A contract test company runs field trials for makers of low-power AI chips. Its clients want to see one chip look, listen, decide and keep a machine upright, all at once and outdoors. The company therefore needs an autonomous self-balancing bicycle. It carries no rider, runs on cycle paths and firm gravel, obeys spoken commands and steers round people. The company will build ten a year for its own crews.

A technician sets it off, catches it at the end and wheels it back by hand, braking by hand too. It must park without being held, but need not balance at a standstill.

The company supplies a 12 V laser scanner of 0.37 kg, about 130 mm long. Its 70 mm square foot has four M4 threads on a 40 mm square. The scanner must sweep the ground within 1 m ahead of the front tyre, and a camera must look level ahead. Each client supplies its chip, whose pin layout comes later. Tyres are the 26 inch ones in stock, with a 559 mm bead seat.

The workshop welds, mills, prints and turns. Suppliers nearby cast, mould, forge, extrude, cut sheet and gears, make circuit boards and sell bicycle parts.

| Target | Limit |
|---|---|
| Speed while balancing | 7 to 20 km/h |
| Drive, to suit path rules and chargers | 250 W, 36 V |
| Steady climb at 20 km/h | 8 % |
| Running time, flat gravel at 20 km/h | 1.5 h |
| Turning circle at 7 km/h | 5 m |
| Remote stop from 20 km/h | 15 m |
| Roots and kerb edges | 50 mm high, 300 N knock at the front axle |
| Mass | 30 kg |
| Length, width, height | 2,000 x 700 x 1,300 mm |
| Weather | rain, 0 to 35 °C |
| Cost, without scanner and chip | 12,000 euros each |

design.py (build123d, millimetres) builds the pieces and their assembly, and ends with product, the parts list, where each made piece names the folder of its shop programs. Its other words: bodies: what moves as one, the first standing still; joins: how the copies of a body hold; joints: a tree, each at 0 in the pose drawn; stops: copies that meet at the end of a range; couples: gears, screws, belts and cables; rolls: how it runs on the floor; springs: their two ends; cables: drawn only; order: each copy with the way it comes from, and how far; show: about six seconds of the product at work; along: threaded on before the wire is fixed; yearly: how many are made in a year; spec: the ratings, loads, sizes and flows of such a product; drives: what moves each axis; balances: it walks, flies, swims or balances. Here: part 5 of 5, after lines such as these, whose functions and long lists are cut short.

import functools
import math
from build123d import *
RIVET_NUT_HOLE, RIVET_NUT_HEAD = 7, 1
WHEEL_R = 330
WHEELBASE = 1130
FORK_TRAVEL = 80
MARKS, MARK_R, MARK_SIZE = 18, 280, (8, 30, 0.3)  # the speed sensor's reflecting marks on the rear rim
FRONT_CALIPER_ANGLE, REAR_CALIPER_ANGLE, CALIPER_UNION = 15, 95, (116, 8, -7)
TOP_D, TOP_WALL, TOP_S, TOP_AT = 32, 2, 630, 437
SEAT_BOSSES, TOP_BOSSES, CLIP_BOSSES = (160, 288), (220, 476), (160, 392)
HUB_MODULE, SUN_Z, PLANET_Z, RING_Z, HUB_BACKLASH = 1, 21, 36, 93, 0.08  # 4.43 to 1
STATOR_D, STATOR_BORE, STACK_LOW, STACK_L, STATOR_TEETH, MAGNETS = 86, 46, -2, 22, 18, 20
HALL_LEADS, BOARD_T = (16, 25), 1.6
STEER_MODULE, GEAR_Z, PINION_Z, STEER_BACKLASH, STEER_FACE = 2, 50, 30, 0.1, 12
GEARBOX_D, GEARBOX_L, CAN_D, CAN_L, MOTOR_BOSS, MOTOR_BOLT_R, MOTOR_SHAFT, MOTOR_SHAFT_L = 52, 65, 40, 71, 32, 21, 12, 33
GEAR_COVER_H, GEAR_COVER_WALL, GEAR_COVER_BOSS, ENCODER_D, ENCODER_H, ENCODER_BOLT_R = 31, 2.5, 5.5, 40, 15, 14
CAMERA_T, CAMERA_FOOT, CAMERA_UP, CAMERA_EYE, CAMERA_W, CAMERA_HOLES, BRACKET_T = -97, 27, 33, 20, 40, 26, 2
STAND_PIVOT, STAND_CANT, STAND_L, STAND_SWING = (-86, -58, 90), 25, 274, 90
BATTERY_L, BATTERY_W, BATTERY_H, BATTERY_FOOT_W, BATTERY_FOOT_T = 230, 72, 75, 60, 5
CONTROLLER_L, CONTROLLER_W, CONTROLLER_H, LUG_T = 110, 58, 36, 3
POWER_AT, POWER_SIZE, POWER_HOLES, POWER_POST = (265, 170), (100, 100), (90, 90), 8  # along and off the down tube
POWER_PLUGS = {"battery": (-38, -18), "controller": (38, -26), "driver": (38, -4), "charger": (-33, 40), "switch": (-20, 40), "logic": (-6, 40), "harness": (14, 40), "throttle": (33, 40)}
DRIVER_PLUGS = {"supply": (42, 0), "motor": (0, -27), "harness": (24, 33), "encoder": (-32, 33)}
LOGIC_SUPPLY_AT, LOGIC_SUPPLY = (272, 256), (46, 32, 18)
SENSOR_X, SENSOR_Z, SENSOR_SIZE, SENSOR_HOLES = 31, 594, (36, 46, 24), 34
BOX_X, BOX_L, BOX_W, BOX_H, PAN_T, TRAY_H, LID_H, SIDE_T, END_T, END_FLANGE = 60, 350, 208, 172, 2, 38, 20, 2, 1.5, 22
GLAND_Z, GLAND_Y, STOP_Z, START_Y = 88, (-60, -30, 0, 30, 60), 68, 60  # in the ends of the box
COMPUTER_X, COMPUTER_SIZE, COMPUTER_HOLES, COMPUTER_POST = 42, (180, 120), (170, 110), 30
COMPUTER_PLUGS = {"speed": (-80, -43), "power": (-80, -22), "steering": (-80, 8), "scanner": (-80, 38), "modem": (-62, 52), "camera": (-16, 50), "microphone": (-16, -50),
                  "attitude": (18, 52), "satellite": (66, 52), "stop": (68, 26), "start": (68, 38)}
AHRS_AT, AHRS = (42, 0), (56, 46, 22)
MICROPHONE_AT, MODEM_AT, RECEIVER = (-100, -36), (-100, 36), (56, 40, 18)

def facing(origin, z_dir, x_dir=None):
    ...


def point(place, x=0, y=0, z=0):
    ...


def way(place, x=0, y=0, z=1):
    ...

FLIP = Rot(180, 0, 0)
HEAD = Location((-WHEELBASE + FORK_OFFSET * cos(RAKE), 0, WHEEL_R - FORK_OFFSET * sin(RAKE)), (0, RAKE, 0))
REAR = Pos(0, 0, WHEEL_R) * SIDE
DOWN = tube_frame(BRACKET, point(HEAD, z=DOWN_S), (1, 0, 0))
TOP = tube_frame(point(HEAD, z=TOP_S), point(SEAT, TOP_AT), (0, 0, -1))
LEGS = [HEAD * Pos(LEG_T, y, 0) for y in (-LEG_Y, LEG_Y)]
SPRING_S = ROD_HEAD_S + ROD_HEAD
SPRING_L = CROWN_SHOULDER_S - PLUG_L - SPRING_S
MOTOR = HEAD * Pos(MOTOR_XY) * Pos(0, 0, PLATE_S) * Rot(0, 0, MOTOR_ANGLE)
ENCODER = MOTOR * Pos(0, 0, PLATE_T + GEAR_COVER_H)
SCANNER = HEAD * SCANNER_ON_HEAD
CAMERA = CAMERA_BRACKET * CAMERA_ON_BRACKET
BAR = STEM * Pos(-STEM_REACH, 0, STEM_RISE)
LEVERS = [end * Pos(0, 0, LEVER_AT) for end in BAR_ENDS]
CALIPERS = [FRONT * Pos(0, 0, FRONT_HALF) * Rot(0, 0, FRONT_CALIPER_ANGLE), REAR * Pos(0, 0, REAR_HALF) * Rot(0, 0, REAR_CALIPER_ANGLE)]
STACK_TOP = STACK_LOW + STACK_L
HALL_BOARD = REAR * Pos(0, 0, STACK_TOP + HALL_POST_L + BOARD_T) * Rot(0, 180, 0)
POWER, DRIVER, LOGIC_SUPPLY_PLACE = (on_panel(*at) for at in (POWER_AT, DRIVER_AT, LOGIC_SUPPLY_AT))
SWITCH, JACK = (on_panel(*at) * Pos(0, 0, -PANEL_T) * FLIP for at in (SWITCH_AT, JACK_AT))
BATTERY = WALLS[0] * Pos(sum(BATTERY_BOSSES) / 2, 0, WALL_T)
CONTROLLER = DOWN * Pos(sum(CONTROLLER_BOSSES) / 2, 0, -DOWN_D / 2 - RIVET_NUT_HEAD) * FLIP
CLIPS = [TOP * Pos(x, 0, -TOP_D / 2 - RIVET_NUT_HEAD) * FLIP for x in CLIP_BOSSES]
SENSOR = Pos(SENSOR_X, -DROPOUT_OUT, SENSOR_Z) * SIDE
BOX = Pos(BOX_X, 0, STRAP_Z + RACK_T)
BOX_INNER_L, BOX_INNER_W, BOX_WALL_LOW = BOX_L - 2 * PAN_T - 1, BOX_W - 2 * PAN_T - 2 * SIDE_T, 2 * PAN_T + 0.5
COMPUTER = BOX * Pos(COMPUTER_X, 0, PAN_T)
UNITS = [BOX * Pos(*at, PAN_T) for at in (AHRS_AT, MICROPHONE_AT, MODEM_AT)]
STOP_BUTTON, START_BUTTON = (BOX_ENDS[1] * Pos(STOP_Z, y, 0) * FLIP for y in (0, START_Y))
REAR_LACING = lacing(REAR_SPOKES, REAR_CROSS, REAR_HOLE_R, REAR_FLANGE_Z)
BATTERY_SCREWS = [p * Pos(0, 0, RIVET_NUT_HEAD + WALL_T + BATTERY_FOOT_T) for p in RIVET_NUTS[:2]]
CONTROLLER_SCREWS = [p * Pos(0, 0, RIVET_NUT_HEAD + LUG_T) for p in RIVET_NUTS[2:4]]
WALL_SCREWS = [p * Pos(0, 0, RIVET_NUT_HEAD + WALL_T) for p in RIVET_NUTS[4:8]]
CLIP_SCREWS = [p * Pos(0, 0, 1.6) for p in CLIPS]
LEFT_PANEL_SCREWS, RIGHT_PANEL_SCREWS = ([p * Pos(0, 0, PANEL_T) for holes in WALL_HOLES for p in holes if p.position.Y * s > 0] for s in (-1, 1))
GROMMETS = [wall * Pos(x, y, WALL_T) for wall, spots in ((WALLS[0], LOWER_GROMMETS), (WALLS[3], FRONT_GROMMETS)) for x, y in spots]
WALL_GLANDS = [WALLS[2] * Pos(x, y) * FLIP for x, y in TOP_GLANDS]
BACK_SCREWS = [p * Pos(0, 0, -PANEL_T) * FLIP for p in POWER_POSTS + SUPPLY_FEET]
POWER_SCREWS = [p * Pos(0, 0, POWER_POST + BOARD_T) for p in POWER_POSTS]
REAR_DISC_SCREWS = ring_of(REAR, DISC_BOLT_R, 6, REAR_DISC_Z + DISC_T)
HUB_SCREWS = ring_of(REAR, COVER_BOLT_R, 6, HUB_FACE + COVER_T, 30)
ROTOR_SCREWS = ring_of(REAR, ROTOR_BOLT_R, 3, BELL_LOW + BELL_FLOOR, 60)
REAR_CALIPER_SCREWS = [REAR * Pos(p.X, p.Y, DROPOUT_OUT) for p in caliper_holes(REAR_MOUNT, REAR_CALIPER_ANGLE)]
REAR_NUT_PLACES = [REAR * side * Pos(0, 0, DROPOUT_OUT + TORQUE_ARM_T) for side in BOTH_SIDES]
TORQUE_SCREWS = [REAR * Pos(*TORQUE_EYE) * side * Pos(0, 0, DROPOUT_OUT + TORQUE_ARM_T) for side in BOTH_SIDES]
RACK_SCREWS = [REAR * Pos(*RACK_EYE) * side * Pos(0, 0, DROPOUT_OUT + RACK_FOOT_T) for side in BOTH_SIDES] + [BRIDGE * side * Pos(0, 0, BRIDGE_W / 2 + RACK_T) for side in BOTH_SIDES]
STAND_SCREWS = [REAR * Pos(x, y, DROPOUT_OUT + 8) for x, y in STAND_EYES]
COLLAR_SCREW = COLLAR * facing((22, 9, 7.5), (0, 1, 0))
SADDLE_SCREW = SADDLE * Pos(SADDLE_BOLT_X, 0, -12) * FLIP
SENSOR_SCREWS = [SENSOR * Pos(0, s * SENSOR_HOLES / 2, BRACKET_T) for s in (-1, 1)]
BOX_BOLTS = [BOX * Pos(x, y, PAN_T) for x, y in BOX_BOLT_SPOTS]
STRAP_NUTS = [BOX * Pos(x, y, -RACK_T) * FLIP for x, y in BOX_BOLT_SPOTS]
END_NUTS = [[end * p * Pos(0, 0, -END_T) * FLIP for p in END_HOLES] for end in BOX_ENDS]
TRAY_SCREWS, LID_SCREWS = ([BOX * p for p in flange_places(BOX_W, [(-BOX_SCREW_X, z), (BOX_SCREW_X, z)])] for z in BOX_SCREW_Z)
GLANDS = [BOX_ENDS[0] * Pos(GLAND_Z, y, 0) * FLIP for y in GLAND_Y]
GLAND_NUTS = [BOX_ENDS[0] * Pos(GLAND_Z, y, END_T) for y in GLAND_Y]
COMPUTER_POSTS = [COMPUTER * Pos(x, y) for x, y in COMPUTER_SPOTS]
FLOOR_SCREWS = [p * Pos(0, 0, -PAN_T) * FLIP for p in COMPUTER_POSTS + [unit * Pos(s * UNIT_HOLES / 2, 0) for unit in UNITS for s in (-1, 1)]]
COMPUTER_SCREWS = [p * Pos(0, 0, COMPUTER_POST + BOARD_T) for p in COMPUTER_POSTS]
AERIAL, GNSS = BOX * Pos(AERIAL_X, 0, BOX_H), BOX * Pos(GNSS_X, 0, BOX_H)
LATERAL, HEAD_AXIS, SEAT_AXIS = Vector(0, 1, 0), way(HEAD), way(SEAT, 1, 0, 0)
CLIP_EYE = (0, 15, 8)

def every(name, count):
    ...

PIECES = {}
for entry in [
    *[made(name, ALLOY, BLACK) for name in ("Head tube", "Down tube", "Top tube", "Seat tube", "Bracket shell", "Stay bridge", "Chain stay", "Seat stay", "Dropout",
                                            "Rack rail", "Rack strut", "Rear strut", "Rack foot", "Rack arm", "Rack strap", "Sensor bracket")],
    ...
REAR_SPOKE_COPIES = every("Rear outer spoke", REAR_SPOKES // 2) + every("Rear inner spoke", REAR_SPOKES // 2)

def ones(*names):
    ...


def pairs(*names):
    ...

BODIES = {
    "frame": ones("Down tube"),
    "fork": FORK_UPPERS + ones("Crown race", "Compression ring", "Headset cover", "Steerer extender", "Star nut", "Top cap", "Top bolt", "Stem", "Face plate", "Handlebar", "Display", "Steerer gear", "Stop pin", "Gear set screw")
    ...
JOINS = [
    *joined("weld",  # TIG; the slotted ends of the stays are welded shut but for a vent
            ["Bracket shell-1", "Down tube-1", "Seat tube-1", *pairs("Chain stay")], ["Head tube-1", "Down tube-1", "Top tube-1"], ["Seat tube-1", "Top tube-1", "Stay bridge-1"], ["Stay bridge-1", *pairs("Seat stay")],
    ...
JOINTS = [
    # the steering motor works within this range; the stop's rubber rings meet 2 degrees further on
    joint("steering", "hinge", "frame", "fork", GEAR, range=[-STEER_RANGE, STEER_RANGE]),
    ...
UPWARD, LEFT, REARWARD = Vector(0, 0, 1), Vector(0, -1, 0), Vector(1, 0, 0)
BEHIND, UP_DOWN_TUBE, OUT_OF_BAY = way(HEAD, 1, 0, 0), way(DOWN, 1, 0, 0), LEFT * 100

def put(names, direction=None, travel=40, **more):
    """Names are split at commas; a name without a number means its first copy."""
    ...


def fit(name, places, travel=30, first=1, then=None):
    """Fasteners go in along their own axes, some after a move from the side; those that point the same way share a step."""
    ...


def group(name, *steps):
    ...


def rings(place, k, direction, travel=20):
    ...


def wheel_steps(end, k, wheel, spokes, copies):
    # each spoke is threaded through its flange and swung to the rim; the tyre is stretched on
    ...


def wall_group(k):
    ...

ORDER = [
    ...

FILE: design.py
    group("rotor", put("Rotor hub"), put("Sun gear", -LEFT), rings("Rotor", 1, LEFT), rings("Rotor", 2, LEFT), put("Rotor bell", LEFT), *fit("Rotor screw", ROTOR_SCREWS, 40), put("Magnet ring", LEFT)),
    *[group(f"planet {k}", put(f"Planet gear-{k}"), rings("Planet", k + 3, -LEFT), rings("Planet", k, -LEFT), put(f"Bore circlip-{k}", -LEFT, 15)) for k in (1, 2, 3)],
    group("carrier", put("Carrier"), put(every("Planet pin", 3), LEFT), *[put(f"@planet {k}", LEFT) for k in (1, 2, 3)], put(every("Circlip", 3), LEFT)),
    group("motor shell", put("Motor shell"), rings("Shell", 1, LEFT, 100), put("Ring gear", LEFT, 80)),
    group("motor cover", put("Motor cover"), rings("Cover", 1, -LEFT, 40), put("Cover seal", -LEFT)),
    group("rear wheel", put("Motor axle"), put("Axle key-1", REARWARD), put("@stator", -LEFT, 140), put("@rotor", -LEFT, 130), put("Axle key-2", REARWARD), put("Axle key-3", -REARWARD), put("@carrier", -LEFT, 90),
          put("@motor shell", -LEFT, 130), put("@motor cover", LEFT, 80), *fit("Hub screw", HUB_SCREWS), put("Rear spacer", -LEFT),
          *wheel_steps("Rear", 2, REAR, REAR_LACING, REAR_SPOKE_COPIES), *fit("Disc screw", REAR_DISC_SCREWS, first=7), put(every("Speed mark", MARKS), LEFT)),
    put("@rear wheel", path=[[0, 0, -40], [300, 0, -200]]), put("Torque arm-1", LEFT), put("Torque arm-2", -LEFT), *fit("Torque screw", TORQUE_SCREWS), *fit("Rear axle nut", REAR_NUT_PLACES),
    put("@rear caliper", (0.5, 0, 1), 60), *fit("Caliper screw", REAR_CALIPER_SCREWS, first=3), put("Stand bracket, Stand leg", LEFT), *fit("Stand screw", STAND_SCREWS),
    group("rack", put("Rack rail"), put(pairs("Rack strap"), UPWARD), put(pairs("Rack arm"), -UPWARD), put(every("Rack strut", 4) + pairs("Rear strut"), -UPWARD), put("Rack foot-1, Sensor bracket", LEFT), put("Rack foot-2", -LEFT),
          *fit("Strap nut", STRAP_NUTS, 10), put(pairs("Rail plug"), -REARWARD, 20), put("Speed sensor", -LEFT), *fit("Sensor screw", SENSOR_SCREWS)),
    put("@rack", (1, 0, 1), 300), *fit("Rack screw", RACK_SCREWS),
    put("Seat collar", SEAT_AXIS), put("Seat post", SEAT_AXIS, 130), *fit("Collar screw", [COLLAR_SCREW]),
    group("saddle", put("Saddle, Saddle rails"), put("Saddle clamp", path=[[0, 0, 3], [0, -90, 3]])), put("@saddle", UPWARD), *fit("Saddle screw", [SADDLE_SCREW], 40),
    *[wall_group(k) for k in range(4)],
    put("@lower wall", path=[list(way(DOWN, 12, 0, 4) * 13), list(OUT_OF_BAY)]), put("Battery", path=[list(way(DOWN) * 21), list(OUT_OF_BAY)]), *fit("Lug screw", BATTERY_SCREWS, 42, then=OUT_OF_BAY),
    put("@seat wall", LEFT, 100), put("@top wall", path=[list(way(TOP) * 4), list(OUT_OF_BAY)]), *fit("Wall screw", WALL_SCREWS, 38, then=OUT_OF_BAY),
    put("Hub controller", way(CONTROLLER)), *fit("Lug screw", CONTROLLER_SCREWS, first=3), put(pairs("Cable clip"), way(CLIPS[0])), *fit("Clip screw", CLIP_SCREWS),
    group("right panel", put("Right panel"), put(every("Power post", 8) + ones("Logic converter"), LEFT), *fit("Back screw", BACK_SCREWS), put("Power board, Driver board", LEFT), *fit("Power screw", POWER_SCREWS),
          put("Main switch, Charge socket", -LEFT), put("Socket nut", LEFT)),
    put("@right panel", -LEFT, 70), put("@front wall", LEFT, 100), *fit("Panel screw", RIGHT_PANEL_SCREWS, 20, len(LEFT_PANEL_SCREWS) + 1), put("Left panel", LEFT), *fit("Panel screw", LEFT_PANEL_SCREWS, 20),
    group("box front", put("Box front"), *fit("End nut", END_NUTS[0], 10), *fit("Gland", GLANDS), *fit("Gland nut", GLAND_NUTS)),
    group("box rear", put("Box rear"), *fit("End nut", END_NUTS[1], 10, 5), put("Stop body, Stop head", REARWARD), put("Stop nut", -REARWARD), put("Stop contacts", -REARWARD),
          put("Start button", REARWARD), put("Start nut", -REARWARD)),

    group("box tray", put("Box tray"), put("Box gasket-1", UPWARD, 50), put(every("Computer post", len(COMPUTER_POSTS)) + ones("Attitude unit", "Microphone receiver", "Radio modem"), UPWARD, 50), *fit("Floor screw", FLOOR_SCREWS)),
    put("@box tray", UPWARD), *fit("Box bolt", BOX_BOLTS), put("Computer board", UPWARD), *fit("Computer screw", COMPUTER_SCREWS),
    put("@box front", UPWARD, 50), put("@box rear", UPWARD, 50), put(pairs("Box side"), UPWARD, 50), *fit("Box screw", TRAY_SCREWS),
    group("box lid", put("Box lid"), put("Box gasket-2", -UPWARD), put("Aerial, Satellite receiver", UPWARD), put("Aerial nut, Receiver nut", -UPWARD)),
    put("@box lid", UPWARD), *fit("Box screw", LID_SCREWS, first=5),
]


# ---- Wiring
# Supply rails
#   36 V   battery, 25 A -> 25 A fuse on the power board -> drive relay -> hub controller (15 A) and driver board (8 A); what either motor gives back in braking goes into the pack
#   36 V   2 A fuse -> main switch -> logic converter, and through 47 ohm to charge the drives' capacitors before the drive relay closes
#   12 V   logic converter, 3 A -> power harness -> computer board, laser scanner, speed sensor
#   12 V   RUN, 0.2 A: both contacts of the stop button -> self-holding relay on the computer board -> both relays of the power board, and the gate drivers of the steering bridge
#   5 V    converter on the computer board, 3 A -> camera, encoder, current limiter, attitude unit, microphone receiver, modem, satellite receiver
# Motors, sensors and inputs
#   hub motor, Hall board    hub controller; motor cable along the left chain stay and through the axle; speed and brake commands in the power harness
#   motor brake              the controller's regenerative brake is on unless RUN is there and the computer releases it; on a radio stop or an obstacle it slows the bicycle, which goes on steering
#   steering motor           driver board: PWM to 24 V mean, chopped at 11.6 A, just over the 11.2 A of its peak torque; motor cable through the front wall; PWM and current in the steering harness
#   encoder                  RS232 to the driver board, and on in the steering harness
#   camera, scanner          high-speed USB and RS232, through the clips on the top tube
#   speed sensor             pulse input, its own cable under the rack; a mark takes 6 ms to pass at full speed
#   stop button              takes RUN away: the drive relay opens, the throttle is grounded, the motor brake comes on and the steering bridge loses its gate supply; the computer and its watchdog can do the same
#   start button             the only way to get RUN back; the computer permits it with the commands at zero and the drives' rail dead
#   display                  hub controller; cable under the down tube
# No two sockets are alike but for the two USB ones, and no harness carries the battery's voltage
# Cables go through glands and grommets first and get their plugs after; plugs on them and the ties that hold them to the tubes are left off
CABLE_BEND = 4  # diameters


def cable(d, *route, finish="black rubber", bend=None):
    """Straight runs between the corners of a route, each corner rounded. A corner is on the frame unless it names its body."""
    bodies, spots = zip(*(stop if isinstance(stop[0], str) else ("frame", stop) for stop in (tuple(stop) for stop in route)))
    spots = [Vector(spot) for spot in spots]
    runs = [b - a for a, b in zip(spots, spots[1:])]
    room = [run.length / (2 if 0 < k < len(runs) - 1 else 1) for k, run in enumerate(runs)]
    through = [(bodies[0], spots[0], runs[0].normalized())]
    for k in range(1, len(runs)):
        into, out = runs[k - 1].normalized(), runs[k].normalized()
        half = math.radians(into.get_angle(out)) / 2
        reach = min((bend or CABLE_BEND * d) * math.tan(half), room[k - 1], room[k])
        arc = [(spots[k] - into * reach, into), (spots[k] + out * reach, out)]
        if half > 0.4:
            arc.insert(1, (spots[k] + (out - into).normalized() * reach * math.tan(half / 2), (into + out).normalized()))
        through += [(bodies[k], *stop) for stop in arc if (stop[0] - through[-1][1]).length > 1]
    if (spots[-1] - through[-1][1]).length < 1:
        through.pop()
    through.append((bodies[-1], spots[-1], runs[-1].normalized()))
    return {"d": d, "finish": finish, "through": [[body, list(spot), list(heading)] for body, spot, heading in through]}


def line(place, *spots, body=None):
    return [(body, point(place, *spot)) if body else point(place, *spot) for spot in spots]


def leaving(place, xy, low, high):
    """Straight up from a plug or terminal."""
    return line(place, (*xy, low), (*xy, high))


def off_power(name, high):
    return leaving(POWER, POWER_PLUGS[name], POWER_POST + BOARD_T, high)


def off_driver(name, high):
    return leaving(DRIVER, DRIVER_PLUGS[name], POWER_POST + BOARD_T, high)


def to_computer(name, high):
    return leaving(COMPUTER, COMPUTER_PLUGS[name], COMPUTER_POST + BOARD_T, high)[::-1]


def into_box(k, name, ahead):
    """Through a gland and down to the computer board."""
    y = GLAND_Y[k]
    return line(BOX, (-BOX_INNER_L / 2 - ahead, y, GLAND_Z), (-BOX_INNER_L / 2 + 45, y, GLAND_Z)) + to_computer(name, GLAND_Z - PAN_T)


def through_clips(across, up):
    return line(TOP * FLIP, *[(x, CLIP_EYE[1] + across, TOP_D / 2 + RIVET_NUT_HEAD + CLIP_EYE[2] + up) for x in (CLIP_BOSSES[0] - 45, CLIP_BOSSES[1] + 60)])


def through_grommet(k, shift, first, last):
    return line(GROMMETS[k], (shift, 0, first), (shift, 0, last))


def through_roof(k, below, above):
    return leaving(WALL_GLANDS[k], (0, 0), -below, above)


def from_lever(k):
    return line(LEVERS[k], (36, 0, -46), (36, 0, -120), body="fork")


def to_caliper(place, body=None):
    return line(place, (CALIPER_UNION[0] + 32, *CALIPER_UNION[1:]), CALIPER_UNION, body=body)


WINDING_LEAD = (0, STATOR_BORE / 2 + 5.2, STACK_TOP + 3.6)
CONTROLLER_ENDS = [CONTROLLER * facing((s * CONTROLLER_L / 2, 0, CONTROLLER_H / 2), (s, 0, 0), (0, 1, 0)) for s in (-1, 1)]

CABLES = [
    # inside the triangle
    cable(6, point(BATTERY, 60, 12, BATTERY_H), *off_power("battery", 55)[::-1], finish="red rubber"),
    cable(6, *off_power("controller", 60), *through_grommet(0, -2, 75, -61), point(CONTROLLER_ENDS[0], -22, 0)),
    cable(3, *off_power("throttle", 72), *through_grommet(0, 3, 90, -51), point(CONTROLLER_ENDS[0], -22, -10)),
    cable(5, *off_power("driver", 44), *off_driver("supply", 44)[::-1], finish="red rubber"),
    cable(4, *off_power("logic", 42), *leaving(LOGIC_SUPPLY_PLACE, (0, 0), LOGIC_SUPPLY[2], 42)[::-1]),
    cable(4, *off_power("switch", 36), *leaving(SWITCH, (3.5, 0), -17.1, -38)[::-1]),
    cable(3, *off_power("charger", 78), *leaving(JACK, (0, 0), -13, -80)[::-1]),
    # hub motor: the cable is potted in the axle, and the Hall leads join it inside
    cable(5, *leaving(CONTROLLER_ENDS[0], (-12, 10), 0, 65), *line(DOWN, (60, 22, -16), (30, 30, 2)), (-445, -34, 326), (-400, -33, 314), (-170, -64, 324), (-110, -92, 326),
          *line(REAR, (-45, 0, 115), (0, 0, 115), (0, 0, WINDING_LEAD[2]), WINDING_LEAD), bend=17),
    cable(1.5, *leaving(HALL_BOARD, HALL_LEADS, BOARD_T, BOARD_T + 4)),
    # steering unit: both cables hang in loops beside the down tube; the longer loop lies 30 further back, clear of the tyre at full travel
    cable(5, *line(MOTOR, (0, 0, -GEARBOX_L - CAN_L - 2), (0, 0, -GEARBOX_L - CAN_L - 30)), (-815, -50, 715), (-848, -48, 640), (-815, -45, 572), (-755, -42, 585), (-752, -38, 650), (-803, -30, 700),
          *through_grommet(1, 0, -37, 70), *off_driver("motor", 63)[::-1], bend=45),
    cable(4, *line(ENCODER, (ENCODER_D / 2 + 8, 0, ENCODER_H / 2), (58, 0, ENCODER_H / 2)), (-800, -80, 830), (-856, -68, 660), (-806, -64, 545), (-745, -58, 500), (-680, -55, 555), (-745, -54, 640), (-815, -42, 720),
          *through_grommet(2, 0, -32, 80), *off_driver("encoder", 63)[::-1], bend=60),
    # to the rack box
    cable(5, *off_power("harness", 66), *through_roof(1, 45, 36), (-320, -38, 760), *into_box(1, "power", 95), bend=22),
    cable(5, *off_driver("harness", 72), *through_roof(0, 45, 38), (-310, -27, 778), *into_box(2, "steering", 80), bend=22),
    cable(4, *line(CAMERA, (CAMERA_HOLES / 2 + 4, 0, -10), (62, 0, -10)), *line(HEAD, (-20, 78, 640), (55, 52, 648)), *through_clips(0, 3.5), (-320, 32, 775), *into_box(3, "camera", 100), bend=30),
    cable(5, *line(SCANNER, (43, 20, 38), (43, 56, 38)), *line(HEAD, (-95, 60, 560), (-10, 62, 610), (60, 40, 640)), *through_clips(2.8, -1.5), (-320, 38, 752), *into_box(4, "scanner", 90), bend=30),
    cable(3, *line(SENSOR, (0, SENSOR_SIZE[1] / 2, -14)), (31, -54, 712), (-130, -54, 712), (-150, -60, 745), (-222, -60, 765), *into_box(0, "speed", 105), bend=35),
    # inside the rack box
    cable(3, *leaving(STOP_BUTTON, (4.4, 6.65), -34, -48), *to_computer("stop", STOP_Z)),
    cable(3, *leaving(START_BUTTON, (2.5, 0), -20, -38), *to_computer("start", STOP_Z)),
    cable(3, *line(UNITS[0], (18, AHRS[1] / 2, 11), (18, 76, 11), (18, 76, 58)), *to_computer("attitude", 58)),
    cable(3, *leaving(UNITS[1], (15, -10), RECEIVER[2], 60), *to_computer("microphone", 60)),
    cable(3, *leaving(UNITS[2], (15, 10), RECEIVER[2], 60), *to_computer("modem", 60)),
    cable(3, *leaving(UNITS[2], (-18, -14), RECEIVER[2], 110), *leaving(AERIAL, (0, 0), -10, -40)[::-1]),
    cable(3, *leaving(GNSS, (0, 0), -11, -45), *to_computer("satellite", 100)),
    # from the handlebar: display cable and brake hoses; their loops hang free, with slack for full lock, though their corners are given on the frame
    cable(3, *line(BAR, (-10, 0, 28), (-32, 0, 28), body="fork"), (-1020, 25, 1065), (-975, 70, 970), *line(HEAD, (-10, 70, 600), (20, 48, 540)), *line(DOWN, (600, -14, -19), (340, -14, -19)),
          *leaving(CONTROLLER_ENDS[1], (16, 0), 0, 30)[::-1], bend=60),
    cable(5, *from_lever(1), (-1035, -30, 1050), (-1000, -75, 950), *line(HEAD, (-55, -62, 560)), *line(LEGS[0], (-20, -45, 400), (22, -22, 290), (30, -5, 150), body="lowers"),
          *to_caliper(CALIPERS[0], "lowers"), bend=60),
    cable(5, *from_lever(0), (-1045, 35, 1040), (-985, 90, 960), *line(HEAD, (-5, 88, 655), (70, 40, 655)), *through_clips(-2.8, -1.5), (-352, -28, 742), (-296, -46, 692), (-85, -58, 474),
          *to_caliper(CALIPERS[1]), bend=60),
]
STEER_RATIO = GEAR_Z / PINION_Z

product = {
    "name": "Riderless self-balancing bicycle",
    "yearly": 10,
    "balances": True,
    "pieces": PIECES,
    "bodies": BODIES,
    "joins": JOINS,
    "joints": JOINTS,
    "stops": [
        {"joint": "suspension", "at": 0, "between": ["Rod guide-1", "Fork bumper-3"]},
        {"joint": "suspension", "at": FORK_TRAVEL, "between": ["Rod guide-1", "Fork bumper-1"]},
        *[{"joint": "stand", "at": at, "between": ones("Stand leg", "Stand bracket")} for at in (0, STAND_SWING)],
    ],
    "couples": [
        {"follows": "pinion", "drive": "steering", "ratio": -STEER_RATIO, "between": ones("Pinion", "Steerer gear")},
        *[{"follows": f"planet {k}", "drive": "rear wheel", "ratio": RING_Z / PLANET_Z, "between": [f"Planet gear-{k}", "Ring gear-1"]} for k in (1, 2, 3)],
        {"follows": "rotor", "drive": "planet 1", "ratio": -PLANET_Z / SUN_Z, "between": ones("Sun gear", "Planet gear")},
    ],
    "springs": [{"copy": "Fork spring-1", "from": ["lowers", list(point(LEGS[0], z=SPRING_S))], "to": ["fork", list(point(LEGS[0], z=SPRING_S + SPRING_L))]}],
    "rolls": {"along": [-1, 0, 0], "wheels": [["front wheel", "Tyre-1"], ["rear wheel", "Tyre-2"]], "driven_by": "rear wheel"},
    "drives": [  # motor torque x ratio x 0.95 for the mesh
        {"joint": "steering", "by": ones("Steering gearbox", "Steering shaft"), "rated": 11, "peak": 19.8, "speed": round(143 * 6 / STEER_RATIO)},
        {"joint": "rear wheel", "by": ones("Stator", "Magnet ring"), "rated": 14.7, "peak": 40, "speed": 161 * 6},
    ],
    "cables": CABLES,
    "order": ORDER,
    "show": [
        {"move": {"rear wheel": 90, "steering": 28}, "seconds": 1.2},
        {"move": {"rear wheel": 200, "steering": -28}, "seconds": 1.4},
        {"move": {"rear wheel": 290, "steering": 12}, "seconds": 1.1},
        {"move": {"rear wheel": 330, "steering": 0, "suspension": 30}, "seconds": 0.5},
        {"move": {"rear wheel": 370, "suspension": 0}, "seconds": 0.5},
        {"move": {"rear wheel": 480}, "seconds": 1.3},
    ],
    "spec": {
        "size": [WHEELBASE + 2 * WHEEL_R, None, None],
        "grams": 26000,
        "volts": 36,
        "watts": 250,
    },
}
